We sell welding equipment from a catalogue to small and medium fabrication shops. Their welders lose hours to long, plain seams on frames and tanks that are too big to bring to a robot cell. They want a collaborative welding arm that travels on its own cart, with its torch and wire feeder. One person wheels it to the job. Two people lift the arm onto level, bare steelwork, where it must stay put without drilling or tacking. The welder leads the torch along the seam by hand, then starts the run. Short jobs are also done with the arm still on the cart.

The shop is indoors, with grinding dust, spatter and door sills. The arm must hold its pose when power fails. We expect to sell 200 sets a year at a mid-market price: cost matters, but less than reliable seams.

| Need | Target or limit |
|---|---|
| Load at the tool face, torch included | 5 kg |
| Axes, reach | six, at least 800 mm |
| Travel and speed of each axis | at least ±140°, 180°/s |
| Repeatability | ±0.1 mm |
| Protection of the arm | IP54 |
| Supply of the robot | 230 V, at most 1000 W |
| Arc | MIG/MAG, 300 A at 60 % duty, from a 400 V supply |
| Wire | 1.2 mm, 15 kg spools of 300 mm |
| Part lifted onto the work | at most 40 kg |
| Whole set | at most 200 kg, 1000 mm wide |
| Distance from cart to arm | at least 2 m |
| Stability | 10° slope, arm in any position |
| Tool face | ISO 9409-1-50-4-M6 |
| Arm's foot, to suit shop stands | four M8 on a 132 mm circle, two 8 mm dowels |

**Design reasoning**

## What the stretched arm asks for

The worst static case is the arm held level with 5 kg at its end. I allow 10.1 kg for the upper arm at 0.21 m, 3.8 kg for the forearm at 0.58 m, 3.6 kg for the wrists at 0.87 m and the load at 0.92 m. That gives 21 + 22 + 31 + 45 = 119 N m at the shoulder. The elbow needs about 50 N m.

The links are 425 and 395 mm, and the wrist adds 102 mm, so the reach is 922 mm.

## Three choices that shape the set

| Question | Option | At the brief's limits | Result |
|---|---|---|---|
| Hold to bare steel | Suction feet | 750 N at 0.06 N/mm² needs a 126 mm cup per foot, and scale leaks | lost |
| | Electromagnets | let go when power fails | lost |
| | Switchable permanent magnets | need no supply | chosen |
| Joint gear | Planetary, 3 arcmin of play | 0.0009 rad × 922 mm = 0.8 mm at the tool | lost |
| | Strain wave, 100:1 | no tooth play to speak of | chosen |
| Wire feeder | On the arm | 30 kg against a 5 kg payload | lost |
| | Fixed to the cart | the torch lead must span 2 m of floor, the rise and the arm: about 4 m | lost |
| | On its own castors, docked to the cart | a 3 m lead is enough | chosen |

## One cartridge, two sizes

Six different joints would mean six sets of castings and gears. I use one large size for base, shoulder and elbow, and one small size for the wrists: 600 of each a year.

| | Large | Small |
|---|---|---|
| Barrel, with cap | 117 × 137 mm | 78 × 107 mm |
| Motor through gear, at 70 % efficiency | 2 × 101 × 0.7 = 141 N m | 0.25 × 101 × 0.7 = 18 N m |
| Average load the gear bears | 140 N m | 14 N m |
| Rated / peak | 130 / 150 N m | 14 / 28 N m |
| Brake at the output | 1.5 × 101 = 152 N m | 0.3 × 101 = 30 N m |

At 180°/s the motor turns at 30 × 101 = 3030 rpm, and it is built for 3100. The ratio is 101 because the flexspline is held. The crossed-roller bearing inside each reducer carries the tilting load, so the housing needs no main bearing of its own. One encoder reads the motor and another reads the output.

The T-shaped housing slides over the finished cartridge, so motor and gear are built and checked on the bench. A gear flange or tube plugs into each port with 0.01 to 0.07 mm of play. Sixteen radial M4 screws (eight M3 in the wrists) pull the port's collar onto it, and friction carries the load. With more play the collar could not close, and the screws would bend.

## Wires that twist but never pull

Outside wires would snag on the work, so supply and bus run through the hollow shafts, inside a still tube of 17 mm bore (12 mm in the wrists). Grommets grip them on the axis at both ends of each joint. All twist falls on about 127 mm in a large joint and 89 mm in a small one. The wrists have it worse: 175° / 0.089 m = 1970° per metre. Fine-stranded wire is needed, and no twist reaches a plug.

The torch lead is too thick for this. It runs outside, through a clip on a rod strapped to the forearm.

## Standing on steelwork

Three magnet blocks stand at 116 mm radius. When the arm leans out between two of them, the third holds it down. In a stop at 150 N m, with 35 kg standing on the base, it must pull (150 − 343 × 0.058) / 0.174 = 750 N.

Twist asks for more: 150 N m / 0.116 m = 1.3 kN of friction, or about 2.2 kN of pull per block at a friction coefficient of 0.2.

Each block has two 44 × 18 mm neodymium discs in a steel housing. The upper disc turns by 180°. A spring locks the handle at both ends until it is pushed down. The arm's foot keeps its standard bolt circle, so an adapter plate joins it to the pedestal. Three finger slots in the pedestal serve the lift.

## Torch and grip

At 300 A the torch is water-cooled, so the cart carries a cooler. An aluminium grip with four keys is screwed to an adapter on the tool face, and a bracket sets the torch 171 mm to its side, clear of the hand. The torch body is phenolic laminate: a second insulation between neck and arm. Grip, bracket and torch take 2.4 kg of the 5 kg.

## Cart and feeder

The cart is 424 mm wide over its posts. Source and cooler stand far back, to balance the arm on its front shelf. The feeder slides onto two pins and is kept there by R-clips. Its slotted plates allow 20 mm up and down, so each unit crosses a sill on its own wheels. The feeder's rear castors stand 240 mm apart, on a beam, for the sake of the slope.

## How the pieces are made at 200 sets a year

| Pieces | Material | Process | What it asks of the shape |
|---|---|---|---|
| Joint housings, elbow | A356 | sand-cast over cores, seats milled | even walls, open core ends |
| Motor casings, seal plates | 6061 | turned | bearing and stator seats from one side |
| Output flanges | 7075 | turned | seats in one chucking |
| Input shafts | 42CrMo4 | turned, hardened, ground | stepped diameters |
| Arm tubes | 6061 | extruded tube, ends machined | one diameter between the ends |
| Caps and rings | PC-ABS | injection moulded | thin, even walls |
| Bands | silicone | compression moulded | stretch for their hold |
| Grip, its adapter | 6061 | turned, anodised | round |
| Bracket, pedestal, adapter plate | 6061 | milled from plate, anodised | flat outlines |
| Magnet housings | S235 | milled, blackened | straight bore |
| Sheet of cart, cabinet and feeder | S235, shelf brackets S355 | laser-cut, folded, powder-coated | one bend radius per thickness |

A large housing milled from solid would start as a 117 × 135 × 132 mm block of 5.6 kg, most of it chips. Casting wins at 600 a year.

Motors, reducers, brakes, bearings, encoders, controller, source, cooler, torch neck, wire drive and castors are bought.

## Building and mending it

1. Build the six cartridges: stator, shaft, gear, output flange, hubs.
2. Bolt the magnets to the pedestal on a flat plate, so that all soles touch. Add plate and foot.
3. Work outward from the foot: cartridge, housing, brake, board, wires, next link. From the elbow on, the housing comes first and the next link brings the cartridge. The wrists and the tool end are joined on the bench.
4. Fit grip, torch and lead clip.
5. Weld and coat cart and feeder, fit the bought units, dock, screw the arm to its shelf, connect and calibrate.

Four screws open a cap and give access to a drive board. The spool comes off on the side away from the cart.

## Check against the brief

| Target | Verdict |
|---|---|
| 5 kg | Shoulder not shown yet: 119 of 130 N m with the load's centre at 0.92 m, but on estimated masses and without the torch lead on its clip, so both must be weighed; the last 11 N m allow 0.2 m more. Wrist 1 met by estimate: 8.1 for this torch + 3.6 for 2.6 kg at the tool face = 11.7 of 14 N m. The plain gear of this size bears only 10 on average, enough for this torch alone, at 8.1, and the next size is too wide for the barrel. So all three wrists, to stay alike, have the stronger gear of the same size. Their motors give 18. |
| Six axes, 800 mm | met: 922 mm |
| ±140°, 180°/s | Travel met by the joints themselves: ±160° at the elbow, ±175° elsewhere. How much of it the torch and its lead leave free is to be tested, and wide, flat work stops the shoulder at about ±113°. Speed takes 3030 of the motors' 3100 rpm; under full load it is to be tested, once the supply's limit is worked out again: lifting the stretched arm takes 119 × 3.14 / 0.7 = 534 of its 624 W before motor losses. Travel missed on the cart: there the shoulder meets a post at about 111° of base turn, so a keep-out zone round the cart, set in the controller, stops the base at 108° either way. It is on at each start, until the welder picks steelwork on the pendant. Nothing yet senses where the arm stands, so he must pick the cart again when it comes back to the shelf. A longer shelf would clear the post but tip the cart sooner: does the buyer need more than 108° there? |
| ±0.1 mm | to be tested |
| IP54 | to be tested; felt rings, foam gaskets and silicone bands are there for it. The cabinet's vents are open to grinding dust and must get filters |
| 230 V, 1000 W | met: 384 W behind the 8 A fuse, and 13 A or 624 W for a moment; the brakes' 2 A line adds at most 96 W |
| 300 A at 60 %, 400 V | Source met: 350 A at 60 % duty. The torch is rated at 350 A too, but its maker must confirm the duty |
| 1.2 mm wire, 300 mm spools | met: liner and tip are for 1.2 mm, and the 15 kg spool has a 320 mm cover |
| Lift, 40 kg | met by estimate: 22 + 8 + 2.4 = 32 kg |
| Set, 200 kg | met by estimate: about 160 kg |
| Width, 1000 mm | met: about 830 mm docked, hooks and castor swing included |
| 2 m from the cart | met on the floor: the 3.58 m arm cable leaves the cabinet 0.66 m up and 0.17 m behind the cart's front, so about 2.6 m. Missed when the work stands 0.7 m high, at about 1.9 m: the cable must be 0.2 m longer |
| 10° slope | Feeder met by estimate, 11.7° with a full spool and its wheels turned inward; the margin is thin and must be tested. Cart missed: with the feeder away and the arm stretched to the left, about 7.3°. |
| Pose held without power | met by estimate: 152 N m of brake against 119 |
| Stays put on steelwork | not shown: each block must pull 2.2 kN, but its two soles of 48 × 17 mm give only about 2.1 kN at 1.8 T. Wider soles must be worked out, then tested |
| Tool face, foot | Sizes met: four M6 on 50 mm; four M8 and two 8 mm dowels on 132 mm. The ISO fits of the tool face's 63 and 31.5 mm steps must still be set |
| Mid-market price | not costed; quotes are needed before release |
| One person wheels it over sills | not shown: a 10 mm sill takes a push of 0.75 of the front axle's load. The buyer must give the height, and the wheels be sized for it |
| Collaborative, led by hand | not shown: contact forces (ISO/TS 15066) and the pull at the grip must be measured |

Outriggers would cure the cart's tilt, but they would stand in the aisle and need setting at every stop. I leave them out. Instead the cart's front castors must stand wider apart, on a beam like the feeder's; the track for 10° is to be worked out with the rear castors left where they are, as the docked feeder leaves those no room. Until then the arm may work from the shelf only slowly and on a level floor. The 5 mm shelf also gives the magnets little steel, and on them alone the base motor's peak torque could twist the base. So three captive M8 screws come up through the shelf into the pedestal, 73 mm from its middle. Done up with 10 N m, each pulls about 6 kN, and at a friction coefficient of 0.2 they hold 3 × 6000 N × 0.2 × 0.073 m = 263 N m against 150. Thin nuts welded on the shelf fill the 4 mm under the pedestal and keep the screws from falling out. The cost is undoing them before each lift and doing them up again after it.

Nothing senses these screws or the magnet handles, so checking them is the operator's task. That isn't enough: the shelf needs switches that tell the controller when the arm stands there and whether each screw is done up. One forgotten handle can drop the arm, so a switch at each must break the brakes' line, which also enables the drives, until all three are on. Three things are to be worked out for it: a cam, as the T-handles look alike at both ends of their turn; a sealed way for the line from the foot to the magnets; and a bridge for shop stands, which have no magnets. Magnet pull on thin or painted steel, and the friction in the ports, must be tested before the first sale.

I have yet to put the wider castors, the wider magnet soles and the switches at handles and shelf into the model below. All hold up its release, for the sake of the people beside the arm. The longer arm cable, the cabinet's filters and the tool face's fits are still missing from it too.

design.py (build123d, millimetres) builds the pieces and their assembly, and ends with product, the parts list, where each made piece names the folder of its shop programs. Part 1 of 5:

FILE: design.py
"""Portable welding cobot: a six-axis 5 kg arm on a magnetic base, its torch, cart and wire feeder."""
import math
from dataclasses import dataclass
from functools import cache

from build123d import *


UP = (Align.CENTER, Align.CENTER, Align.MIN)
DOWN = (Align.CENTER, Align.CENTER, Align.MAX)
FLIP = Rot(180, 0, 0)
PITCH = {2: 0.4, 2.5: 0.45, 3: 0.5, 4: 0.7, 5: 0.8, 6: 1, 8: 1.25, 10: 1.5}
CLEAR = {2: 2.4, 2.5: 2.9, 3: 3.4, 4: 4.5, 5: 5.5, 6: 6.6, 8: 9, 10: 11}
COUNTERBORE = {3: 6.5, 4: 8, 5: 10, 6: 11, 8: 15, 10: 18}
CAP_HEAD = {2.5: 4.5, 3: 5.5, 4: 7, 5: 8.5, 6: 10, 8: 13, 10: 16}
NUT = {5: (8, 4.7, 6.2), 6: (10, 5.2, 7), 8: (13, 6.8, 9.2), 10: (16, 8.4, 11.4)}  # across, height, height with a nylon insert
LARGE_WASHER = (10.5, 30, 2.5)  # ISO 7093
SUNK_HEAD = 2.24  # ISO 10642, in diameters
LEAD_IN, SLIP, CLOSE, PRESS, BEARING_GLUE = 0.5, 0.04, 0.02, 0.04, 0.024


@dataclass(frozen=True)
class Encoder:
    """A magnetic ring with a master and a nonius track, and the chip that is built for its pole width."""
    chip: str
    body: float  # of the chip
    pole: float
    spacing: float  # of the tracks
    pairs: int

    master_r = property(lambda e: e.pole * e.pairs / math.pi)
    reader_r = property(lambda e: e.master_r - e.spacing / 2)
    outside = property(lambda e: round(2 * e.master_r + 3.5))
    inside = property(lambda e: round(2 * (e.master_r - e.spacing) - 3))


MU, MU150, MU200 = Encoder("iC-MU", 5, 1.28, 3.6, 64), Encoder("iC-MU150", 5, 1.5, 3.6, 32), Encoder("iC-MU200", 7, 2, 4, 32)


@dataclass(frozen=True)
class JointSize:
    """One size of joint. z runs from the turning seam to the cap, x points to the side port. The inside is"""
    name: str
    d: float  # barrel
    length: float
    centre: float  # seam to the port's axis
    port: float  # axis to the port's seam
    blend: float  # largest radius between barrel and port
    room: float  # bore behind the ledge
    spigot: tuple  # diameter, height; it stands inside the next housing's skirt
    socket: tuple  # diameter, depth behind the seam; it takes an output flange or a tube
    screw: float  # thread of the port, output and reducer screws
    screw_lengths: tuple  # of these three
    port_screws: int
    reducer: tuple  # diameter, length, bolt circle, screws
    spline: tuple  # circular spline: diameter, width, bolt circle, screws
    cup: float  # flexspline
    face: float  # the reducer's output face
    head_seat: float  # of the output screws
    plate: float  # seal plate
    seal: tuple  # shaft, outside, width
    front_seal: tuple  # the same, in the output flange
    o_rings: tuple  # bore and cord, in the face of the circular spline and in that of the flexspline
    bearing: tuple  # bore, outside, width
    tube_bearing: tuple  # the same, between rotor hub and encoder hub
    motor: tuple  # stator outside, stator bore, rotor bore, stack, end winding
    stack_z: float
    lead_slot: float
    casing: tuple  # diameter, flange, rear end
    ledge: tuple  # thickness, bolt circle, screws, thread, screw length
    shaft: tuple  # bore, wave generator seat, tail
    tube: tuple  # outside, bore
    encoders: tuple  # the motor's, under the board, and the output's, over it
    ring_nut: tuple  # thread, across, height
    post_circle: float
    bridge: float  # the angle between whose posts the cable bridge stands
    board: float
    cap_circle: float
    ring_bore: float

    reducer_end = property(lambda j: j.face + j.reducer[1])
    casing_z = property(lambda j: j.reducer_end + j.plate)
    ledge_z = property(lambda j: j.casing_z + j.casing[1])
    winding_end = property(lambda j: j.stack_z + j.motor[3] + j.motor[4])
    rear_bearing_z = property(lambda j: j.casing[2] - BEARING_LIP - WAVE_HEIGHT - j.bearing[2])
    front_bearing_z = property(lambda j: j.face - j.bearing[2])
    front_seal_z = property(lambda j: j.front_bearing_z - LEAD_IN - j.front_seal[2])
    boss_z = property(lambda j: -j.socket[1] - TUBE_BOSS)
    board_z = property(lambda j: j.casing[2] + BRAKE_LENGTH + STANDOFF)
    bridge_z = property(lambda j: j.board_z + BOARD_T + BRIDGE_POST)
    skirt = property(lambda j: j.spigot[0] + 1)
    plug = property(lambda j: j.socket[0] - PLUG_PLAY)
    throat = property(lambda j: j.socket[0] - 8)
    lead_r = property(lambda j: (j.motor[0] + j.motor[1]) / 4 - 0.5)
    hub = property(lambda j: j.tube_bearing[1] + 2 * HUB_WALL)
    ring_top = property(lambda j: j.board_z - READER_T - READER_GAPS[0])
    output_ring_z = property(lambda j: j.board_z + BOARD_T + READER_T + READER_GAPS[1])
    hub_top = property(lambda j: j.ring_top - MOTOR_RING[0] + MOTOR_RING[2])
    tube_end = property(lambda j: j.board_z + 2)
    collar = property(lambda j: j.tube[0] + 2 * COLLAR_WALL)


LARGE = JointSize("Large", d=117, length=132, centre=71, port=64, blend=22, room=109, spigot=(110, 12), socket=(92, 5), screw=4, screw_lengths=(14, 25, 35), port_screws=16,
                  reducer=(110, 34, 102, 12), spline=(85, 12, 77, 16), cup=63.6, face=11, head_seat=4, plate=3, seal=(30, 40, 5), front_seal=(25, 32, 4), o_rings=((66, 1.5), (90, 1.5)),
                  bearing=(25, 37, 7), tube_bearing=(25, 32, 4), motor=(76, 52, 38, 26, 5), stack_z=56, lead_slot=8, casing=(83, 11, 98), ledge=(7, 95, 8, 5, 16), shaft=(21, 28, 24),
                  tube=(19.5, 17), encoders=(MU, MU200), ring_nut=(22, 25, 3), post_circle=76, bridge=120, board=98, cap_circle=106, ring_bore=95)
SMALL = JointSize("Small", d=78, length=102, centre=58, port=44, blend=16, room=71, spigot=(71, 9), socket=(62, 3), screw=3, screw_lengths=(10, 16, 25), port_screws=8,
                  reducer=(70, 23.5, 64, 8), spline=(50, 7, 44, 8), cup=36.4, face=8.5, head_seat=4, plate=2.5, seal=(20, 28, 4), front_seal=(17, 23, 3), o_rings=((38, 0.6), (56, 1)),
                  bearing=(17, 26, 5), tube_bearing=(15, 21, 4), motor=(50, 35, 26, 8, 4), stack_z=41, lead_slot=6, casing=(55, 7, 62.5), ledge=(5, 63, 8, 3, 10), shaft=(14.2, 18.5, 16.5),
                  tube=(13.5, 12), encoders=(MU200, MU150), ring_nut=(16, 19, 3), post_circle=50, bridge=240, board=61, cap_circle=69, ring_bore=61)
SIZES = (LARGE, LARGE, LARGE, SMALL, SMALL, SMALL)

# Common to all joints
RATIO = 101  # 100:1 gear with its flexspline held
DRIVE_START, PORT_LIP = 22.5, 4
PLUG_PLAY = 0.01  # of a flange or tube in a port, H7/g6: the radial screws close the spigot on it, and friction carries the load
SEAM, FELT, GASKET, GASKET_GAP = 0.8, 1, 1.5, 1
MARK_D, MARK_DEPTH, MARK_FROM_EDGE = 1.5, 0.6, 1.5
CAP_RIM, RING_HEIGHT, RING_LIP = 1.6, 5, 1.7
LUG_R, LUG_H, MILL_R, CORE_R = 3.3, 11, 5, 2
BEARING_LIP, WAVE_HEIGHT, PILOT, TUBE_BOSS, TUBE_STOP = 1.1, 1.4, 1.5, 1.5, 0.8
O_RING_GROOVE = (1.4, 0.75)  # width and depth, in cords
BRAKE_PLATE, BRAKE_LENGTH, BRAKE_LINING, STANDOFF, BOARD_T = 2, 12, 8, 6, 1.6
POST_START, BRAKE_SCREW_START, MOTOR_LEAD_ANGLE, BRAKE_LEAD_ANGLE, READER_ANGLES = 60, 30, 120, 240, (270, 0)
READER_T, READER_GAPS = 1, (0.4, 0.55)  # to the motor's ring and to the output's
HUB_WALL, HUB_FLAT, SHAFT_FLAT, COLLAR_WALL, SET_SCREW_ANGLES, SET_SCREW_Z = 4, 1, 0.3, 2.5, (60, 180), 4.5
MOTOR_RING, OUTPUT_RING, RING_NUT_PITCH = (4, 1.6, 0.8), 2.5, 1  # height, recess above and pilot below; height
BRIDGE_POST, BRIDGE_T, BRIDGE_LEG, BRIDGE_EYE = 8, 1.5, 6, (8, 16, 4)  # the eye's bore, outside and slit
GROMMET_L, GROMMET_BORE = 8, 2.6
# On a drive board: bus through the shaft, bus through the port, motor, brake, fused bus to the wrists; each with radius, angle and the way it looks
SOCKETS = {"Large": ((37.5, 280, -90), (37.5, 320, 90), (38, 82, 90), (44.5, 224, 0), (34.5, 199, 90)), "Small": ((24.5, 90, 0), (24.5, 30, 0), (24.5, 148, 0), (25, 214, 0))}
NOTCH_R = {"Large": 6, "Small": 3}  # where the leads pass the board

# Links
BASE_HEIGHT, UPPER_ARM, FOREARM, WRIST_TO_FLANGE = 152, 425, 395, 100
FOOT_D, FOOT_RIM, FOOT_CONE, FOOT_SEAT, FOOT_CIRCLE, FOOT_DOWEL_ANGLE = 149, 14, 64, 16, 132, 67.5
FOOT_H = BASE_HEIGHT - LARGE.centre
SCALLOP_W, SCALLOP_R = 18, 68
FOOT_BORE, FOOT_RECESS, FOOT_FLOOR = 108, (118, 2), (117.4, 1.5)
FOOT_SOCKET_R, FOOT_SOCKET_Z = 64, 30
UPPER_TUBE_D, UPPER_TUBE_BORE, BAND_HEIGHT = 93, 81, 24
FORE_TUBE_D, FORE_TUBE_BORE, FORE_SEAT, FORE_SPIGOT, FORE_THROAT = 78, 72, 73, 20, 63
ELBOW_END, FORE_COLLAR = 76, 4
ELBOW_WALL, FORE_PIN = 4.5, (4, 6)
FORE_TUBE_L = FOREARM - SMALL.port - SMALL.spigot[1] - FORE_COLLAR - ELBOW_END
TOOL_L, TOOL_D, TOOL_ROOM, TOOL_FLOOR = WRIST_TO_FLANGE - SMALL.centre, 77, 58, 29
ISO_REGISTER, ISO_RECESS, ISO_CIRCLE, ISO_STEP = 63, 31.5, 50, 6  # ISO 9409-1-50-4-M6
LIGHT_Z, LIGHT_W, LIGHT_ROOT = 7, 4, 73
BUTTON_Z, BUTTON_ANGLE, TOOL_SOCKET_ANGLE, TOOL_SEAT_R = 21, 90, 180, 36.5
TOOL_BOARD_D, TOOL_BOARD_CIRCLE, TOOL_SPACER, TOOL_SOCKETS = 56, 46, 3, ((0, 0), (17, 50), (17, 235))

# Grip and torch, from the flange face; x points to the torch
ADAPTER_D, ADAPTER_H, ADAPTER_STEP = 74, 14, (62, 22)
GRIP_D, GRIP_BORE, GRIP_END, GRIP_FLOOR, GRIP_PILOT = 55, 36, 122, 8, 36
KEY_STRIP, KEY_Z, KEY_PITCH, KEY_FLAT = (6, 18, 62), 80, 12, 25.5
BRACKET_T, BRACKET_END, BRACKET_EDGE, TORCH_X = 16, 156, 1.5, 171
CLAMP_FROM, CLAMP_TO, CLAMP_W, CLAMP_T, CLAMP_SLIT = 124, 196, 42, 28, 1
TORCH_D, TORCH_NOSE, TORCH_REAR, TORCH_NUT, TORCH_THREAD = 34, 26, 48, (40, 50), 30
NECK_D, NECK_STRAIGHT, NECK_R, NECK_BEND, NECK_END = 16, 230, 80, 22, 26
NECK_BORE, CONDUCTOR_D, GAS_BORE, LINER, WATER_WAY = 14, 12.6, 6, (4, 2), (4.65, 2, 100)  # a water way's radius, width and angle
SLEEVE_D, SLEEVE_L, NECK_PLUG, CREEPAGE, FITTING_FLANGE = 21, 60, 22, 8, (27, 5)
TORCH_TAIL, NOZZLE_THREAD, TORCH_PITCH, TIP_SEAT, TIP_THREAD, TIP_L = TORCH_REAR - 16, 20, 1, 44, 7, 23
NOZZLE_D, NOZZLE_L, NOZZLE_MOUTH = 24, 60, 15.5
TORCH_RELIEF, PLUG_RELIEF, RELIEF_RIBS, LEAD_D = (145, 12), (170, 68), 14, 29  # reliefs: length and bend
STRAP_X, STRAP_W, STRAP_BOSS, ROD_D, ROD_L, ROD_SEAT = 200, 16, 62, 12, 184, 20
CLIP_AT, CLIP_TURN, CLIP_MOUTH = (-14, 42), 48, 16

# Magnetic base
MAGNET_R, MAGNET_ANGLES, POLE = 116, (90, 210, 330), (48, 66, 47)
DISC_D, DISC_H, SHIM, PIN_R, NOTCH_AT = 44, 18, 0.5, 14, 20.3
POLE_FLOOR, POLE_GROOVE, STOP_GROOVE = 4, (32, 2.5), (4.4, 3, 5)  # the stop groove's width, its depth and that of the pocket at each end
SWITCH_TURN, SWITCH_PUSH, SPINDLE_FLANGE = 180, 2.3, 36
LOCK_SPRING = (0.8, 6.5, 9, 26, 20)  # wire, outside, coils, free and fitted length
COVER_T, COVER_RECESS, SPINDLE_D, SPINDLE_TOP, HANDLE_Z, CROSS_PIN_Z = 12, (20, 3), 12, 82, 96, 72
ROTOR_Z = POLE_FLOOR + 2 * DISC_H + SHIM
PEDESTAL_Z, PEDESTAL_APOTHEM, CHEEK, BASE_BORE, GRIP_SLOT = (4, 46), 78, 6, 80, (60, 20, 28)
PLATE_AF, PLATE_T = 156, 31
HOLD_CIRCLE, CAPTIVE = 146, (30, 20, 6.4)  # the M8 screws that hold the pedestal on the cart's shelf: length, thin shank and its diameter

# Cart, from the middle of its front face on the floor
CART_AT, CART_W, CART_D, CART_H, SHEET = (-6, 128, 0), 424, 620, 1012, 2
POST_W, POST_LIP, POST_SLOTS = 80, 20, ((950, 26), (888, 14), (410, 28))
DECK_T, DECK_LIP, BASE_DECK_Z, MIDDLE_DECK_Z, MIDDLE_DECK_Y = 3, 30, 128, 504, 58
DECK_BUSH_Y, DECK_BUSH_D = 275, 14  # the pendant's cable passes both lips of the middle deck
POST_FOOT = BASE_DECK_Z + DECK_T
TOP_LIP, MAT = 38, (344, 540, 3)
SHELF_Z, SHELF_W, SHELF_L, SHELF_BOW, SHELF_T, SHELF_LIP, SHELF_TONGUE = 253, 306, 273, 28, 5, 34, (200, 40)
SHELF_SCREW_X, SHELF_SCREW_Z, GUSSET = 169, (234, 176), (185, 160, 240)
BACKING = (64, 90, 6)  # spreads the pull of the shelf's screws over a post
CABINET_W, CABINET_Y, CABINET_Z, CABINET_T, CABINET_LIP = 172, (100, 480), (664, 1028), 1.5, 22
CABINET_SPACER, GLAND_HOLE, RING_LUG = 6, 20.4, 0.8
HOOK_D, HOOK_Y, HOOK_Z, HOOK_L, HOOK_R, HOOK_BEND, HOOK_TIP, HOOK_THREAD = 10, 52, 927, 240, 20, 63, 114, 14
HANGER, HANGER_Z = (46, 90, 45), 870  # length, bend, tip
REAR_HOOK, HOSE_HOOK, HANK_R = (90, 90, 45), (190, 90, 45), 70  # the long one is for all that goes to the feeder
SOURCE, SOURCE_X, UNIT_Y, COOLER = (250, 440, 440), 40, 156, (250, 440, 315)  # far back, to balance the arm on its shelf
COIL_Y, COIL_Z, COIL_R = 160, 894, 50  # the upper arc of a coil on the hook
CONTROLLER, CONTROLLER_AT = (120, 260, 220), (270, 730)
PENDANT, PENDANT_AT, PENDANT_BOSS, PENDANT_STOP = (220, 160, 45), (183, 240, 762), (20, 25), (84, 50)  # in the cart's right side
HOLDER_TOP, HOLDER_LIP, HOLDER_END, PENDANT_HOOK = 968, 28, 455, (425, 925)


@dataclass(frozen=True)
class CastorSize:
    wheel: tuple  # diameter, width
    height: float
    plate: tuple  # across, along, thickness
    holes: tuple  # across, along, screw
    trail: float
    race: float


CART_CASTOR = CastorSize((100, 32), BASE_DECK_Z, (64, 92, 3), (45, 74, 8), 35, 60)
FEEDER_CASTOR = CastorSize((72, 30), 99, (56, 70, 2), (40, 54, 6), 22, 40)
CART_AXLES = ((336, 16), (330, 550))  # track and place

# Wire feeder, from the middle of its front edge on the floor
FEEDER_AT, FEEDER_W, FEEDER_L, FEEDER_LIP = (-353, 236, 0), 208, 570, 19
FEEDER_BEAM = (300, 84)  # across the rear end
FEEDER_AXLES = ((136, 62), (240, FEEDER_L + FEEDER_BEAM[1] / 2))  # track and place; the wide rear track keeps it upright on a slope of 10 degrees
FEEDER_Z = FEEDER_CASTOR.height + SHEET
HOOP_D, HOOP_WALL, HOOP_R, HOOP_W, HOOP_Y, HOOP_RISE, HOOP_SLANT, HOOP_LEAN = 20, 2, 32, 180, 18, 180, 268, 25
FRONT_SLANT, FRONT_TOP, WINDOW = 186, 36, (54, 120)
EURO_AT, EURO_PLUG_L, PANEL_AT, PANEL = (46, 203), 140, (-31, 66), (94, 124)
SPOOL_Y, SPOOL_Z, STAND_X, STAND_T = 400, 312, 78, 4  # the hub points away from the cart
SPOOL_SEAM, TRIGGER_AT, CHART_SCREW = 36, (60, 130), (-10, -28)
ROLL_Y, GUARD, GUARD_T, GUARD_SLOT = (133, 177), (110, 76, 20), 2, 6
COUPLING = (12, 16, 18, 14, (5, 30))  # for water, series 21: thread, length behind the wall, collar, height and bore
HOOD_X, HOOD_Y, HOOD_Z, HOOD_FLANGE, DOOR_SCREW_Z = (-98, 78), 220, 400, 24, (150, 370)
DOCK_Y, DOCK_Z, DOCK_SHOULDER = (108, 384), BASE_DECK_Z + 18, 16
DOCK_D, DOCK_STUD, DOCK_RELIEF, DOCK_FLOAT, HITCH = 12, (10, 20), (7.7, 3), 20, (40, 4)
R_CLIP_D, R_CLIP_L = 2.5, 45  # DIN 11024

BASE_TURN, FOOT_TURN = -9, -67
POSE = (2, -25.3, 159, 101, -75, 0)  # each axis from the middle of its range
LIMITS = (175, 175, 160, 175, 175, 175)


@dataclass(frozen=True)
class Holes:
    """A pattern of like holes. Each place lies in a hole's mouth, with z pointing out of the metal."""
    name: str
    at: list
    d: float
    depth: float
    tapped: bool = False
    through: bool = False
    reamed: bool = False
    counterbore: tuple = None
    countersink: float = 0
    fine: float = 0

    pitch = property(lambda h: h.fine or PITCH[h.d])
    drilled = property(lambda h: h.depth + 3 * h.pitch if h.tapped and not h.through else h.depth)
    seats = property(lambda h: [at * Pos(0, 0, -h.counterbore[1] if h.counterbore else 0) for at in h.at])


def drill(*patterns):
    for holes in patterns:
        with Locations(*holes.at):
            if holes.counterbore:
                CounterBoreHole(holes.d / 2, holes.counterbore[0] / 2, holes.counterbore[1], holes.depth)
            elif holes.countersink:
                with Locations((0, 0, LEAD_IN)):
                    CounterSinkHole(holes.d / 2, holes.countersink / 2 + LEAD_IN, holes.depth + LEAD_IN, 90)
            else:
                Hole(holes.d / 2, holes.depth)
            if holes.drilled > holes.depth:
                Hole((holes.d - holes.pitch) / 2, holes.drilled)


def bolt_circle(d, count, z, start=0, down=False):
    return [Rot(0, 0, start + k * 360 / count) * Pos(d / 2, 0, z) * Rot(180 * down, 0, 0) for k in range(count)]


def radial(d, count, z, start=0):
    return [at * Rot(0, 90, 0) for at in bolt_circle(d, count, z, start)]


def grid(xs, ys, on=Location()):
    return [on * Pos(x, y) for x in xs for y in ys]


def both(size, middle=0):
    return middle - size / 2, middle + size / 2


def facing(x=None, y=None, way=1):
    """A face square to x or y that looks along way; its own y is the height."""
    return Plane((x or 0, y or 0, 0), x_dir=(0, way, 0) if y is None else (-way, 0, 0), z_dir=(way, 0, 0) if y is None else (0, way, 0)).location


def half_section(*corners):
    """The half section of a round piece from its corners (diameter, z), or (diameter, z, chamfer)."""
    spots, points = [Vector(c[0] / 2, c[1]) for c in corners], []
    for k, corner in enumerate(corners):
        sides = (spots[k - 1], spots[(k + 1) % len(spots)])
        points += [spots[k] + (side - spots[k]).normalized() * corner[2] for side in sides] if len(corner) > 2 else [spots[k]]
    with BuildSketch(Plane.XZ, mode=Mode.PRIVATE) as sketch:
        Polygon(*points, align=None)
    return sketch.sketch


def ring_section(bore, outside, z0, z1):
    return half_section((bore, z0), (outside, z0), (outside, z1), (bore, z1))


def bent_section(plane, t, *corners):
    """Sheet of thickness t that lies to the left of a line through the corners, with an inside radius of 1.25 t in each bend."""
    line = [Vector(c) for c in corners]
    ways = [(b - a).normalized() for a, b in zip(line, line[1:])]
    left = [Vector(-w.Y, w.X) for w in ways]
    other = [p + (a + b) * (t / (1 + a.dot(b))) for p, a, b in zip(line, left[:1] + left, left + left[-1:])]
    with BuildSketch(plane, mode=Mode.PRIVATE) as sketch:
        Polygon(*line, *other[::-1], align=None)
        for k in range(1, len(line) - 1):
            inner, outer = (other[k], line[k]) if ways[k - 1].cross(ways[k]).Z > 0 else (line[k], other[k])
            fillet(sketch.vertices().sort_by_distance(inner)[0], 1.25 * t)
            fillet(sketch.vertices().sort_by_distance(outer)[0], 2.25 * t)
    return sketch.sketch


# Joints

def port_frame(j):
    return Pos(j.port, 0, j.centre) * Rot(0, 90, 0)


def port_corners(j):
    """From the seam over the spigot and into the socket."""
    (spigot, height), (socket, depth) = j.spigot, j.socket
    return (spigot, 0), (spigot, height, LEAD_IN), (socket, height, LEAD_IN), (socket, -depth)


def port_holes(j, frame=Location()):
    places = [frame * at for at in radial(j.spigot[0], j.port_screws, j.spigot[1] / 2, 180 / j.port_screws)]
    return Holes("port screws", places, CLEAR[j.screw], (j.spigot[0] - j.socket[0]) / 2 + 1, through=True, countersink=SUNK_HEAD * j.screw)


def index_marks(d, z, start, count=1, frame=Location()):
    """Spots on both sides of a turning seam, by which an axis is set."""
    return Holes("index marks", [frame * at for at in radial(d, count, z, start)], MARK_D, MARK_DEPTH)


def housing_marks(j):
    return index_marks(j.d, SEAM + MARK_FROM_EDGE, 0, 2), index_marks(j.d, -MARK_FROM_EDGE, 180, frame=port_frame(j))


def plug_holes(j, frame=Location(), through=False):
    """The threads for the port screws, in what plugs into a port."""
    places = [frame * at for at in radial(j.socket[0], j.port_screws, j.spigot[1] / 2, 180 / j.port_screws)]
    return Holes("port screws", places, j.screw, j.screw_lengths[0] - (j.spigot[0] - j.socket[0]) / 2 + 1.5, tapped=True, through=through)


@cache
def housing_skin(j):
    """Barrel and port, with a blend that widens from the crotch to the flanks."""
    r = j.d / 2 - 0.3
    with BuildPart() as skin:
        with Locations((0, 0, SEAM)):
            Cylinder(j.d / 2, j.length - SEAM, align=UP, rotation=(0, 0, 180))
        with Locations(port_frame(j)):
            Cylinder(j.d / 2 - 0.15, j.port, align=DOWN)
        for step in range(-7, 8):
            angle = math.radians(12 * step)
            half, blend = r * math.cos(angle), 2.5 + (j.blend - 2.5) * math.sin(angle) ** 2
            with BuildSketch(Plane.XZ.offset(r * math.sin(angle))):
                with Locations((0, j.centre)):
                    Rectangle(half + blend, 2 * (half + blend), align=(Align.MIN, Align.CENTER))
                with Locations(*[(half + blend, z) for z in both(2 * (half + blend), j.centre)]):
                    Circle(blend, mode=Mode.SUBTRACT)
        loft()
    return skin.part


def housing_mouth(j):
    """The opening under the cap: it leaves four lugs for the cap screws."""
    with BuildSketch(Plane.XY.offset(j.length), mode=Mode.PRIVATE) as mouth:
        Circle(j.room / 2)
        with PolarLocations(j.cap_circle / 2 + 1, 4, 45):
            Circle(LUG_R + 1, mode=Mode.SUBTRACT)
        fillet(mouth.vertices().filter_by(lambda v: abs(v.Y) > 1), MILL_R)
    return mouth.sketch


def port_windows(j):
    """The ways from the port into the barrel, above the ledge and in the large housing also below it; x runs toward the seam."""
    with BuildSketch(Plane(port_frame(j)), mode=Mode.PRIVATE) as windows:
        Circle(j.throat / 2)
        with Locations((j.centre - j.ledge_z - j.ledge[0], 0)):
            Rectangle(j.ledge[0] if j is LARGE else j.d, j.d, align=(Align.MIN, Align.CENTER), mode=Mode.SUBTRACT)
        fillet(windows.vertices().filter_by(lambda v: abs(v.Y) > 1), MILL_R + 1)
    return windows.sketch


def housing_holes(j):
    thickness, circle, count, thread, _ = j.ledge
    return (Holes("cap screws", bolt_circle(j.cap_circle, 4, j.length, 45), 2.5, 6, tapped=True),
            Holes("drive screws", bolt_circle(circle, count, j.ledge_z + thickness, DRIVE_START), CLEAR[thread], thickness, through=True, counterbore=(COUNTERBORE[thread], 1)),
            port_holes(j, port_frame(j)))


def housing_room(j):
    """The cored room between ledge and lugs."""
    with BuildSketch(Plane.XZ, mode=Mode.PRIVATE) as room:
        with Locations((0, j.ledge_z + j.ledge[0])):
            Rectangle(j.room / 2, j.length - LUG_H - j.ledge_z - j.ledge[0], align=Align.MIN)
        fillet(room.vertices().group_by(Axis.X)[-1].sort_by(Axis.Y)[0], CORE_R)
    return room.sketch


@cache
def make_housing(j):
    with BuildPart() as spigot:
        revolve(half_section(*port_corners(j)[:3], (j.socket[0], 0)), Axis.Z)
    with BuildPart() as housing:
        add(housing_skin(j))
        extrude(housing_mouth(j), amount=LUG_H, dir=(0, 0, -1), mode=Mode.SUBTRACT)
        revolve(housing_room(j), Axis.Z, mode=Mode.SUBTRACT)
        extrude(port_windows(j), amount=j.port, dir=(-1, 0, 0), mode=Mode.SUBTRACT)
        revolve(half_section((0, SEAM), (j.skirt + 1, SEAM), (j.skirt, SEAM + LEAD_IN), (j.skirt, j.ledge_z), (j.casing[0], j.ledge_z),
                             (j.casing[0], j.length), (0, j.length)), Axis.Z, mode=Mode.SUBTRACT)
        with Locations(port_frame(j)):
            CounterBoreHole(j.throat / 2, j.socket[0] / 2, j.socket[1], j.socket[1] + PORT_LIP - 1)
            add(spigot.part)
        drill(*housing_holes(j), *housing_marks(j))
    return housing.part


def output_flange_holes(j):
    front = -j.socket[1]
    places = bolt_circle(j.spline[2], j.spline[3], front, down=True)
    return Holes("output screws", places, CLEAR[j.screw], j.face - front + PILOT, through=True, counterbore=(COUNTERBORE[j.screw], j.head_seat - front)), plug_holes(j)


@cache
def make_output_flange(j):
    """It holds the input shaft's front bearing, and before that the lip seal that keeps the gear's grease from the hollow shaft."""
    front, rim, top, boss, stop = -j.socket[1], j.plug, j.face + PILOT, j.tube[0] + 6, j.boss_z + TUBE_STOP
    with BuildPart() as flange:
        revolve(half_section((j.tube[1], j.boss_z, 0.3), (boss, j.boss_z, 0.3), (boss, front), (rim, front, LEAD_IN), (rim, top, LEAD_IN), (j.spline[0], top, LEAD_IN), (j.spline[0], j.face),
                             (j.bearing[1] + BEARING_GLUE, j.face, LEAD_IN), (j.bearing[1] + BEARING_GLUE, j.front_bearing_z), (j.front_seal[1], j.front_bearing_z, 0.3),
                             (j.front_seal[1], j.front_seal_z), (j.tube[0], j.front_seal_z, 0.3), (j.tube[0], stop), (j.tube[1], stop)), Axis.Z)
        drill(*output_flange_holes(j))
    return flange.part


@cache
def make_output_tube(j):
    front, step, seat, shank = j.boss_z + TUBE_STOP, j.front_seal_z, j.tube[0] + PRESS, j.tube[0] - CLOSE
    with BuildPart() as tube:
        revolve(half_section((j.tube[1], front), (seat, front), (seat, step), (shank, step), (shank, j.tube_end), (j.tube[1], j.tube_end)), Axis.Z)
    return tube.part


def set_screw_holes(d, outside, bore, z):
    return Holes("set screws", [at for angle in SET_SCREW_ANGLES for at in radial(outside, 1, z, angle)], d, (outside - bore) / 2 + 0.5, tapped=True, through=True)


def encoder_hub_holes(j):
    return set_screw_holes(2.5, j.collar, j.tube[0], j.board_z)


def ring_nut_thread(j):
    """Where the thread on the encoder hub's neck begins and ends."""
    return j.output_ring_z + OUTPUT_RING - 1, j.output_ring_z + OUTPUT_RING + j.ring_nut[2]


@cache
def make_encoder_hub(j):
    """It stops on the output tube's end, and a nut clamps the output's encoder ring on its shoulder. Its sleeve runs in the tube bearing, so the tube is held at both ends."""
    nose, step, sleeve, neck, top = j.hub_top - j.tube_bearing[2] - 0.2, j.board_z - 2.5, j.tube_bearing[0] - 0.01, j.ring_nut[0], ring_nut_thread(j)[1]
    with BuildPart() as hub:
        revolve(half_section((j.tube[0], nose, 0.2), (sleeve, nose, 0.3), (sleeve, step), (j.collar, step), (j.collar, j.output_ring_z), (neck, j.output_ring_z),
                             (neck, top, LEAD_IN), (j.tube[1], top, LEAD_IN), (j.tube[1], j.tube_end), (j.tube[0], j.tube_end)), Axis.Z)
        drill(encoder_hub_holes(j))
    return hub.part


@cache
def make_grommet(j):
    """It grips the bus at the output end of the tube."""
    front, plug, bore = j.boss_z, j.tube[1] + 0.6, GROMMET_BORE
    with BuildPart() as grommet:
        revolve(half_section((bore + 5, front - 1), (plug + 3, front - 1), (plug + 3, front), (plug, front), (plug, front + GROMMET_L, 1), (bore, front + GROMMET_L, 1), (bore, front + 3)), Axis.Z)
    return grommet.part


def board_posts(j, z):
    """Over the three standoffs; the first two carry the cable bridge."""
    return bolt_circle(j.post_circle, 3, z, j.bridge - 60)


@cache
def make_cable_bridge(j):
    """It holds the bus on the axis, over the tube's mouth, so that no twist reaches the plug. The wires go in through the slit."""
    (bore, outside, slit), reach = BRIDGE_EYE, j.post_circle / 2
    with BuildPart() as bridge:
        with BuildSketch() as outline:
            Circle(outside / 2)
            with PolarLocations(reach / 2, 2, j.bridge - 60, 240):
                SlotCenterToCenter(reach, BRIDGE_LEG)
            fillet(outline.vertices().filter_by(lambda v: abs(v.Y) > 1e-3).sort_by_distance((0, 0, 0))[:4], 3)
            Circle(bore / 2, mode=Mode.SUBTRACT)
            Rectangle(outside, slit, rotation=j.bridge, align=(Align.MAX, Align.CENTER), mode=Mode.SUBTRACT)
            with Locations(*board_posts(j, 0)[:2]):
                Circle(CLEAR[2.5] / 2, mode=Mode.SUBTRACT)
        extrude(amount=BRIDGE_T)
    return bridge.part


@cache
def make_bridge_grommet():
    """The bridge's eye squeezes it on the bus."""
    bore, root, top = GROMMET_BORE, BRIDGE_EYE[0] + 0.4, BRIDGE_T + 1
    with BuildPart() as grommet:
        revolve(half_section((bore, -2.5, 0.8), (root - 1, -2.5), (root + 1, 0), (root, 0), (root, BRIDGE_T), (root + 3, BRIDGE_T), (root + 3, top), (bore + 3, top), (bore, 0.5)), Axis.Z)
    return grommet.part


def o_ring_groove(size, z, way):
    """The groove in a face at z; way is the side on which the metal lies."""
    bore, cord = size
    return ring_section(bore, bore + 2 * O_RING_GROOVE[0] * cord, z, z + way * O_RING_GROOVE[1] * cord)


def o_ring_places(j):
    return [Pos(0, 0, z + way * (O_RING_GROOVE[1] - 0.5) * cord) for (_, cord), z, way in zip(j.o_rings, (j.face, j.reducer_end), (1, -1))]


@cache
def make_o_ring(bore, cord):
    with BuildPart() as ring:
        Torus((bore + cord) / 2, cord / 2)
    return ring.part


def reducer_holes(j, z, depth):
    return Holes("reducer screws", bolt_circle(j.reducer[2], j.reducer[3], z, down=True), CLEAR[j.screw], depth, through=True)


def inner_race_holes(j):
    return Holes("output screws", [Pos(0, 0, j.socket[1] + j.face + j.spline[1]) * at for at in output_flange_holes(j)[0].at], j.screw, 2 * j.screw, tapped=True)


@cache
def make_circular_spline(j):
    with BuildPart() as spline:
        revolve(half_section((j.cup + 0.6, j.face), (j.spline[0] - 0.02, j.face, LEAD_IN), (j.spline[0] - 0.02, j.face + j.spline[1]), (j.cup + 0.6, j.face + j.spline[1])), Axis.Z)
        revolve(o_ring_groove(j.o_rings[0], j.face, 1), Axis.Z, mode=Mode.SUBTRACT)
        with Locations(*inner_race_holes(j).at):
            Hole(CLEAR[j.screw] / 2)
    return spline.part


@cache
def make_inner_race(j):
    with BuildPart() as race:
        revolve(ring_section(j.cup + 2, j.spline[0] + 2, j.face + j.spline[1], j.reducer_end - j.plate - 0.6), Axis.Z)
        drill(inner_race_holes(j))
    return race.part


@cache
def make_outer_race(j):
    with BuildPart() as race:
        revolve(ring_section(j.spline[0] + 2.2, j.reducer[0], j.face + j.spline[1], j.reducer_end - j.plate), Axis.Z)
        drill(reducer_holes(j, j.face, j.reducer[1]))
    return race.part


@cache
def make_flexspline(j):
    back, boss = j.reducer_end - j.plate, j.spline[0] + 4
    with BuildPart() as hat:
        revolve(half_section((j.cup - 1.2, j.face + 1), (j.cup, j.face + 1), (j.cup, back), (j.reducer[0], back), (j.reducer[0], j.reducer_end),
                             (boss, j.reducer_end), (boss, back + 0.6), (j.cup - 1.2, back + 0.6)), Axis.Z)
        revolve(o_ring_groove(j.o_rings[1], j.reducer_end, -1), Axis.Z, mode=Mode.SUBTRACT)
        drill(reducer_holes(j, back, j.plate))
    return hat.part


@cache
def make_wave_generator(j):
    z0, z1, outside = j.face + 1, j.face + j.spline[1], j.cup - 1.4
    with BuildPart() as cam:
        revolve(ring_section(j.shaft[1], outside, z0, z1), Axis.Z)
        revolve(ring_section(0.8 * outside, 0.93 * outside, z0, z0 + 1), Axis.Z, mode=Mode.SUBTRACT)  # cage of the flexible bearing
    return cam.part


@cache
def make_seal_plate(j):
    z, hub, boss, pilot = j.reducer_end, j.seal[1] + 4, j.spline[0] + 4 - SLIP, j.motor[0]
    nose, back = z - j.seal[2], j.casing_z + PILOT
    with BuildPart() as plate:
        revolve(half_section((j.seal[1], nose, LEAD_IN), (hub, nose), (hub, z - PILOT), (boss, z - PILOT, 0.3), (boss, z), (j.reducer[0], z), (j.reducer[0], j.casing_z),
                             (pilot, j.casing_z), (pilot, back, 0.3), (j.seal[0] + 2, back), (j.seal[0] + 2, z), (j.seal[1], z)), Axis.Z)
        drill(reducer_holes(j, z, j.plate))
    return plate.part


@cache
def make_lip_seal(shaft, outside, width):
    """Its back lies on z = 0, and its lip points down, to the grease."""
    with BuildPart() as seal:
        revolve(half_section((outside + 0.2, -width), (outside + 0.2, 0), (shaft + 1, 0), (shaft - 0.1, 1 - width), (shaft + 2, 0.5 - width),
                             (shaft + 3, -1.2), (outside - 2, -1.2), (outside - 2, -width)), Axis.Z)
    return seal.part


def casing_holes(j):
    return (Holes("reducer screws", bolt_circle(j.reducer[2], j.reducer[3], j.casing_z, down=True), j.screw, j.casing[1], tapped=True, through=True),
            Holes("drive screws", bolt_circle(j.ledge[1], j.ledge[2], j.casing_z, DRIVE_START, down=True), j.ledge[3], j.casing[1], tapped=True, through=True),
            Holes("brake screws", bolt_circle(j.post_circle, 3, j.casing[2], BRAKE_SCREW_START), 2.5, 5, tapped=True))


@cache
def make_motor_casing(j):
    (outside, _, end), bore, step, wall = j.casing, j.motor[0] + 0.05, j.stack_z + j.motor[3], j.winding_end + 1.5
    seat = j.bearing[1] + BEARING_GLUE  # the rear bearing is bonded where the wave spring sets it
    with BuildPart() as casing:
        revolve(half_section((bore, j.casing_z, LEAD_IN), (j.reducer[0], j.casing_z), (j.reducer[0], j.ledge_z, LEAD_IN), (outside - SLIP, j.ledge_z), (outside - SLIP, end, LEAD_IN),
                             (j.bearing[1] - 5, end), (j.bearing[1] - 5, end - BEARING_LIP), (seat, end - BEARING_LIP), (seat, wall, LEAD_IN),
                             (j.motor[0] - 2, wall), (j.motor[0] - 2, step), (bore, step)), Axis.Z)
        with BuildSketch(Plane.XY.offset(end)):  # the motor's leads leave sideways, under the brake
            with PolarLocations(j.lead_r + j.lead_slot, 1, MOTOR_LEAD_ANGLE):
                SlotCenterToCenter(2 * j.lead_slot, j.lead_slot)
        extrude(amount=j.winding_end - end, mode=Mode.SUBTRACT)
        drill(*casing_holes(j))
    return casing.part


@cache
def make_stator(j):
    outside, bore, _, stack, _ = j.motor
    with BuildPart() as stator:
        revolve(half_section((bore, j.stack_z), (outside, j.stack_z), (outside, j.stack_z + stack, 0.4), (bore, j.stack_z + stack)), Axis.Z)
        with Locations(*bolt_circle(bore, 18, j.stack_z)):
            Box(2.4, 1.2, stack, align=UP, mode=Mode.SUBTRACT)  # slot mouths
    return stator.part


@cache
def make_windings(j):
    outside, bore, _, stack, tall = j.motor
    with BuildPart() as windings:
        for z in (j.stack_z - tall, j.stack_z + stack):
            revolve(half_section((bore + 2.6, z, 1), (outside - 4, z, 1), (outside - 4, z + tall, 1), (bore + 2.6, z + tall, 1)), Axis.Z)
    return windings.part


@cache
def make_rotor(j):
    _, gap, bore, stack, _ = j.motor
    with BuildPart() as rotor:
        revolve(half_section((bore, j.stack_z - 2), (gap - 1.2, j.stack_z - 2), (gap - 1.2, j.stack_z + stack + 2), (bore, j.stack_z + stack + 2, LEAD_IN)), Axis.Z)
        with Locations(*bolt_circle(gap - 1.2, 20, j.stack_z - 2)):
            Box(3, 0.5, stack + 4, align=UP, mode=Mode.SUBTRACT)  # between the magnets
    return rotor.part


@cache
def make_input_shaft(j):
    bore, cam, tail = j.shaft[0], j.shaft[1] + PRESS, j.shaft[2] - CLOSE
    track, journal, seat, collar = j.front_seal[0] - CLOSE, j.bearing[0] + 0.01, j.motor[2] - 0.03, j.motor[2] + 3
    nose, stop, step, end = j.front_seal_z + 0.6, j.stack_z + j.motor[3] + 2, j.rear_bearing_z + j.bearing[2], j.hub_top - j.tube_bearing[2] - 1
    with BuildPart() as shaft:
        revolve(half_section((bore, nose), (track, nose, LEAD_IN), (track, j.front_bearing_z - 0.6), (journal, j.front_bearing_z), (journal, j.face), (cam, j.face, 0.2),
                             (cam, j.face + j.spline[1]), (j.seal[0], j.face + j.spline[1], 0.2), (j.seal[0], j.stack_z - 2), (seat, j.stack_z - 2, LEAD_IN), (seat, stop), (collar, stop),
                             (collar, stop + 2), (cam, stop + 2), (cam, j.rear_bearing_z), (journal, j.rear_bearing_z), (journal, step - 0.6), (tail, step), (tail, end, 0.3), (bore, end)), Axis.Z)
        with Locations(*bolt_circle(tail, 3, j.casing[2] + SET_SCREW_Z / 2, SET_SCREW_ANGLES[0])):
            Box(2 * SHAFT_FLAT, tail, BRAKE_LENGTH, align=UP, mode=Mode.SUBTRACT)  # for the rotor hub's set screws
    return shaft.part


def rotor_hub_holes(j):
    return Holes("ring screws", bolt_circle(j.hub - HUB_WALL, 3, j.hub_top), 2, 5.2, tapped=True), set_screw_holes(3, j.hub, j.shaft[2], j.casing[2] + SET_SCREW_Z)


@cache
def make_rotor_hub(j):
    """It is bonded on the shaft, with its set screws on the flats and its nose on the rear bearing's inner ring. It holds the tube bearing and carries the motor's encoder ring."""
    nose, body, floor, seat = j.rear_bearing_z + j.bearing[2], j.casing[2] + 0.5, j.hub_top - j.tube_bearing[2], j.tube_bearing[1]
    with BuildPart() as hub:
        revolve(half_section((j.shaft[2], nose, 0.3), (j.bearing[0] + 2.8, nose), (j.bearing[0] + 2.8, body), (j.hub, body, 0.3), (j.hub, j.hub_top, 0.3), (seat, j.hub_top, 0.3),
                             (seat, floor), (seat - 2, floor), (seat - 2, floor - 0.6), (j.shaft[2], floor - 0.6)), Axis.Z)
        with Locations(*[(0, y, body) for y in both(j.hub)]):
            Box(j.hub, 2 * HUB_FLAT, j.hub_top - body, align=UP, mode=Mode.SUBTRACT)
        drill(*rotor_hub_holes(j))
    return hub.part


@cache
def make_bearing_ring(size, outer):
    bore, outside, width = size
    split = bore + 0.32 * (outside - bore)
    with BuildPart() as ring:
        revolve(half_section((split + 0.2, 0), (outside, 0, 0.3), (outside, width, 0.3), (split + 0.2, width)) if outer
                else half_section((bore, 0, 0.3), (split, 0), (split, width), (bore, width, 0.3)), Axis.Z)
    return ring.part


@cache
def make_wave_spring(j):
    rise = (WAVE_HEIGHT - 0.1) / 2
    rims = [Edge.make_spline([at.position + (0, 0, rise * math.cos(k * math.pi / 4)) for k, at in enumerate(bolt_circle(j.bearing[1] - inset, 24, rise - 0.1))], periodic=True) for inset in (4.6, 0.8)]
    with BuildPart() as spring:
        extrude(Face.make_surface_from_curves(*rims), amount=0.3, dir=(0, 0, 1))
    return spring.part


def brake_holes(j):
    back = j.casing[2] + BRAKE_LENGTH
    return (Holes("brake screws", bolt_circle(j.post_circle, 3, back, BRAKE_SCREW_START), 2.7, BRAKE_LENGTH, through=True),
            Holes("standoffs", bolt_circle(j.post_circle, 3, back, POST_START), 2.5, 7, tapped=True))


@cache
def make_brake(j):
    """A closed ring. Its holes lie in the outer pole, outside coil and disc."""
    z, outside = j.casing[2], j.casing[0]
    with BuildPart() as brake:
        revolve(ring_section(j.hub + 1, outside, z, z + BRAKE_LENGTH), Axis.Z)
        revolve(ring_section(0, j.hub + 2 * BRAKE_LINING + 1, z + BRAKE_PLATE, z + BRAKE_PLATE + 2.4), Axis.Z, mode=Mode.SUBTRACT)  # room of the disc
        drill(*brake_holes(j))
    return brake.part


@cache
def make_brake_disc(j):
    """It floats on the rotor hub's two flats, and so finds its own place between plate and armature."""
    with BuildSketch() as bore:
        Circle(j.hub / 2 + SLIP)
        Rectangle(2 * j.hub, j.hub - 2 * HUB_FLAT + 2 * SLIP, mode=Mode.INTERSECT)
    with BuildPart() as disc:
        with BuildSketch(Plane.XY.offset(j.casing[2] + BRAKE_PLATE + 0.1)):
            Circle(j.hub / 2 + BRAKE_LINING)
            add(bore.sketch, mode=Mode.SUBTRACT)
        extrude(amount=2.2)
    return disc.part


def motor_ring_holes(j):
    return Holes("ring screws", bolt_circle(j.hub - HUB_WALL, 3, j.ring_top - MOTOR_RING[1]), CLEAR[2], MOTOR_RING[0], through=True, countersink=SUNK_HEAD * 2)


@cache
def make_motor_ring(j):
    top, foot, floor, pilot, e = j.ring_top, j.ring_top - MOTOR_RING[0], j.ring_top - MOTOR_RING[1], j.hub + CLOSE, j.encoders[0]
    with BuildPart() as ring:
        revolve(half_section((pilot, foot), (e.outside, foot), (e.outside, top), (e.inside, top), (e.inside, floor), (j.tube_bearing[1] - 2, floor),
                             (j.tube_bearing[1] - 2, j.hub_top), (pilot, j.hub_top)), Axis.Z)
        drill(motor_ring_holes(j))
    return ring.part


@cache
def make_output_ring(j):
    """Its tracks face the board."""
    with BuildPart() as ring:
        revolve(ring_section(j.ring_nut[0] + CLOSE, j.encoders[1].outside, j.output_ring_z, j.output_ring_z + OUTPUT_RING), Axis.Z)
    return ring.part


def reader_places(j):
    """The motor's reader hangs under the board, and the output's stands on it."""
    return [Rot(0, 0, angle) * Pos(e.reader_r, 0, j.board_z) * side for e, angle, side in zip(j.encoders, READER_ANGLES, (FLIP, Pos(0, 0, BOARD_T)))]


@cache
def make_reader(e):
    with BuildPart() as chip:
        Box(e.body, e.body, READER_T, align=UP)
    return chip.part


@cache
def make_drive_board(j):
    with BuildPart() as board:
        with BuildSketch():
            Circle(j.board / 2)
            Circle(j.collar / 2 + 0.5, mode=Mode.SUBTRACT)
            with PolarLocations(j.post_circle / 2, 3, POST_START):
                Circle(1.35, mode=Mode.SUBTRACT)
            with PolarLocations(j.board / 2, 3, MOTOR_LEAD_ANGLE):
                Circle(NOTCH_R[j.name], mode=Mode.SUBTRACT)
        extrude(amount=BOARD_T)
    return board.part


@cache
def make_felt_ring(j):
    with BuildPart() as ring:
        revolve(ring_section(j.spigot[0], j.d - 0.6, 0, FELT), Axis.Z)
    return ring.part


@cache
def make_cap_gasket(j):
    with BuildPart() as gasket:
        with BuildSketch():
            Circle(j.d / 2 - RING_LIP - 0.2)
            Circle(j.cap_circle / 2 - 2.8, mode=Mode.SUBTRACT)
            with PolarLocations(j.cap_circle / 2, 4, 45):
                Circle(1.3, mode=Mode.SUBTRACT)
        extrude(amount=GASKET)
    return gasket.part


@cache
def make_cap(j):
    rim, crown, step, top = j.d - 2 * RING_LIP - 0.4, j.ring_bore - 0.4, GASKET_GAP + CAP_RIM, RING_HEIGHT - 0.2
    with BuildPart() as cap:
        revolve(half_section((0, top - 2), (crown - 4.4, top - 2), (crown - 4, GASKET_GAP), (rim, GASKET_GAP), (rim - 0.1, step), (crown, step), (crown - 0.2, top, 0.4), (0, top)), Axis.Z)
        with Locations(*bolt_circle(j.cap_circle, 4, step, 45)):
            Hole(CLEAR[2.5] / 2)
    return cap.part


def cap_ring_holes(j):
    return Holes("cap screws", bolt_circle(j.cap_circle, 4, RING_HEIGHT, 45), CLEAR[2.5], RING_HEIGHT, through=True, countersink=SUNK_HEAD * 2.5)


@cache
def make_cap_ring(j):
    """Its lip lands on the housing and so limits the gasket's squeeze."""
    lip, step = j.d - 2 * RING_LIP, GASKET_GAP + CAP_RIM
    with BuildPart() as ring:
        revolve(half_section((j.ring_bore, step), (lip, step), (lip + 0.1, 0), (j.d, 0), (j.d - 0.3, RING_HEIGHT, 0.7), (j.ring_bore + 0.2, RING_HEIGHT, 0.3)), Axis.Z)
        drill(cap_ring_holes(j))
    return ring.part


# Links

FOOT_MARK, ELBOW_MARK = index_marks(LARGE.d, FOOT_H - MARK_FROM_EDGE, -90 - FOOT_TURN), index_marks(LARGE.d, -MARK_FROM_EDGE, 180)
TOOL_MARK = index_marks(TOOL_D, -MARK_FROM_EDGE, BUTTON_ANGLE)


def foot_holes():
    return (Holes("foot bolts", bolt_circle(FOOT_CIRCLE, 4, 0, 45, down=True), CLEAR[8], FOOT_SEAT, through=True),
            Holes("dowels", bolt_circle(FOOT_CIRCLE, 2, 0, FOOT_DOWEL_ANGLE, down=True), 8.03, 10, reamed=True),
            Holes("socket", radial(2 * FOOT_SOCKET_R + 20, 1, FOOT_SOCKET_Z, 180), 20, 26, tapped=True, through=True, counterbore=(28, 10), fine=1.5),
            port_holes(LARGE, Pos(0, 0, FOOT_H)))

@cache
def make_foot():
    j = LARGE
    with BuildPart() as foot:
        with BuildSketch(Plane.XZ) as section:
            add(Plane.XZ.to_local_coords(half_section(FOOT_RECESS, (FOOT_RECESS[0], 0, LEAD_IN), (FOOT_D, 0, LEAD_IN), (FOOT_D, FOOT_RIM), (j.d, FOOT_CONE), (j.d, FOOT_H),
                                                      *[(c[0], c[1] + FOOT_H, *c[2:]) for c in port_corners(j)], (j.throat, FOOT_H - j.socket[1]),
                                                      (j.throat, FOOT_H - 10, 1), (FOOT_BORE, FOOT_H - 10), (FOOT_BORE, FOOT_RECESS[1]))))
            fillet(section.vertices().sort_by_distance((j.d / 2, FOOT_CONE, 0))[0], 60)
            fillet(section.vertices().sort_by_distance((FOOT_D / 2, FOOT_RIM, 0))[0], 20)
        revolve(axis=Axis.Z)
        with BuildSketch(Plane.XY.offset(FOOT_SEAT)):
            with PolarLocations(SCALLOP_R + 10, 4, 45):
                SlotCenterToCenter(20, SCALLOP_W)
        extrude(amount=FOOT_H, mode=Mode.SUBTRACT)
        drill(*foot_holes(), FOOT_MARK)
    return foot.part


@cache
def make_foot_floor():
    with BuildPart() as floor:
        Cylinder(FOOT_FLOOR[0] / 2, FOOT_FLOOR[1], align=UP)
    return floor.part


UPPER_SPAN = UPPER_ARM - 2 * LARGE.port


def upper_tube_holes():
    return plug_holes(LARGE, through=True), plug_holes(LARGE, Pos(0, 0, UPPER_SPAN) * FLIP, through=True)


@cache
def make_upper_arm_tube():
    seat, depth, step = LARGE.plug, LARGE.socket[1], LARGE.spigot[1] + 1
    with BuildPart() as tube:
        revolve(half_section((UPPER_TUBE_BORE, -depth), (seat, -depth, LEAD_IN), (seat, step), (UPPER_TUBE_D, step + 1), (UPPER_TUBE_D, UPPER_SPAN - step - 1),
                             (seat, UPPER_SPAN - step), (seat, UPPER_SPAN + depth, LEAD_IN), (UPPER_TUBE_BORE, UPPER_SPAN + depth)), Axis.Z)
        drill(*upper_tube_holes())
    return tube.part


@cache
def make_grey_band():
    (spigot, height), outside = LARGE.spigot, LARGE.d + 1
    with BuildPart() as band:
        revolve(half_section((spigot - 1.8, 0), (outside, 0), (outside - 0.6, height + 1), (UPPER_TUBE_D + 3, BAND_HEIGHT), (UPPER_TUBE_D - 1.9, BAND_HEIGHT),
                             (UPPER_TUBE_D - 1.7, BAND_HEIGHT - 3), (spigot - 2.2, height + 0.5)), Axis.Z)
    return band.part


@cache
def make_wrist_band():
    (spigot, height), outside = SMALL.spigot, SMALL.d
    with BuildPart() as band:
        revolve(half_section((spigot - 1.2, 0), (outside, 0), (outside - 0.3, height, 0.3), (spigot - 1.5, height)), Axis.Z)
    return band.part


FORE_AXIS = Pos(ELBOW_END, 0, -LARGE.port) * Rot(0, 90, 0)


@cache
def elbow_body(wall=0):
    """The bend from the elbow's seam to the forearm tube, or what lies a wall inside it."""
    r, small = LARGE.d / 2, FORE_TUBE_D / 2
    with BuildPart() as body:
        for step in range(7):
            c, s = math.cos(step * math.pi / 12), math.sin(step * math.pi / 12)
            inner = Vector(ELBOW_END - (ELBOW_END - r) * c, 0, (small - LARGE.port) * s)
            outer = Vector(ELBOW_END - (ELBOW_END + r) * c, 0, -(small + LARGE.port) * s)
            across = inner - outer
            with BuildSketch(Plane((inner + outer) / 2, x_dir=across, z_dir=across.cross(Vector(0, 1, 0)))):
                Circle(across.length / 2 - wall)
        loft()
    return body.part


@cache
def elbow_room():
    """The cored inside, with a throat at each end."""
    lip = LARGE.socket[1] + PORT_LIP
    with BuildPart() as room:
        add(elbow_body(ELBOW_WALL))
        split(bisect_by=Plane.XY.offset(-lip), keep=Keep.BOTTOM)
        split(bisect_by=Plane.YZ.offset(ELBOW_END - ELBOW_WALL), keep=Keep.BOTTOM)
        fillet(room.faces().filter_by(GeomType.PLANE).edges(), CORE_R)
        Cylinder(LARGE.throat / 2, lip + 1, align=DOWN)
        with Locations(FORE_AXIS):
            Cylinder(FORE_THROAT / 2, ELBOW_WALL + 1, align=DOWN)
    return room.part


def fore_pin_hole(outside, frame):
    """A dowel clocks each bonded end of the forearm; it lies on the side away from the upper arm"""
    return Holes("clocking pin", [frame * at for at in radial(outside, 1, FORE_SPIGOT / 2)], FORE_PIN[0] - 0.02, FORE_PIN[1] + 1, through=True, reamed=True)


FAR_SEAT, END_SEAT = Pos(0, 0, FORE_TUBE_L - FORE_SPIGOT), Pos(0, 0, SMALL.spigot[1] + FORE_COLLAR) * Rot(0, 0, 180)


@cache
def make_elbow():
    j = LARGE
    with BuildPart() as spigot:
        revolve(half_section((FORE_THROAT, 0), (FORE_SEAT - 0.1, 0), (FORE_SEAT - 0.1, FORE_SPIGOT, LEAD_IN), (FORE_THROAT, FORE_SPIGOT)), Axis.Z)
    with BuildPart() as elbow:
        add(elbow_body())
        revolve(half_section((0, 0), *port_corners(j)[:2], (0, j.spigot[1])), Axis.Z)
        with Locations((0, 0, j.spigot[1] + 1)):
            CounterSinkHole(j.socket[0] / 2, j.socket[0] / 2 + LEAD_IN + 1, j.spigot[1] + j.socket[1] + 1, 90)
        add(elbow_room(), mode=Mode.SUBTRACT)
        with Locations(FORE_AXIS):
            add(spigot.part)
        drill(port_holes(j), fore_pin_hole(FORE_SEAT, FORE_AXIS), ELBOW_MARK)
    return elbow.part


def forearm_tube_holes():
    return fore_pin_hole(FORE_TUBE_D, Location()), fore_pin_hole(FORE_TUBE_D, FAR_SEAT)


@cache
def make_forearm_tube():
    near, far = FORE_SPIGOT + 1, FORE_TUBE_L - FORE_SPIGOT - 1
    with BuildPart() as tube:
        revolve(half_section((FORE_SEAT, 0, LEAD_IN), (FORE_TUBE_D, 0), (FORE_TUBE_D, FORE_TUBE_L), (FORE_SEAT, FORE_TUBE_L, LEAD_IN), (FORE_SEAT, far),
                             (FORE_TUBE_BORE, far - 1), (FORE_TUBE_BORE, near + 1), (FORE_SEAT, near)), Axis.Z)
        drill(*forearm_tube_holes())
    return tube.part
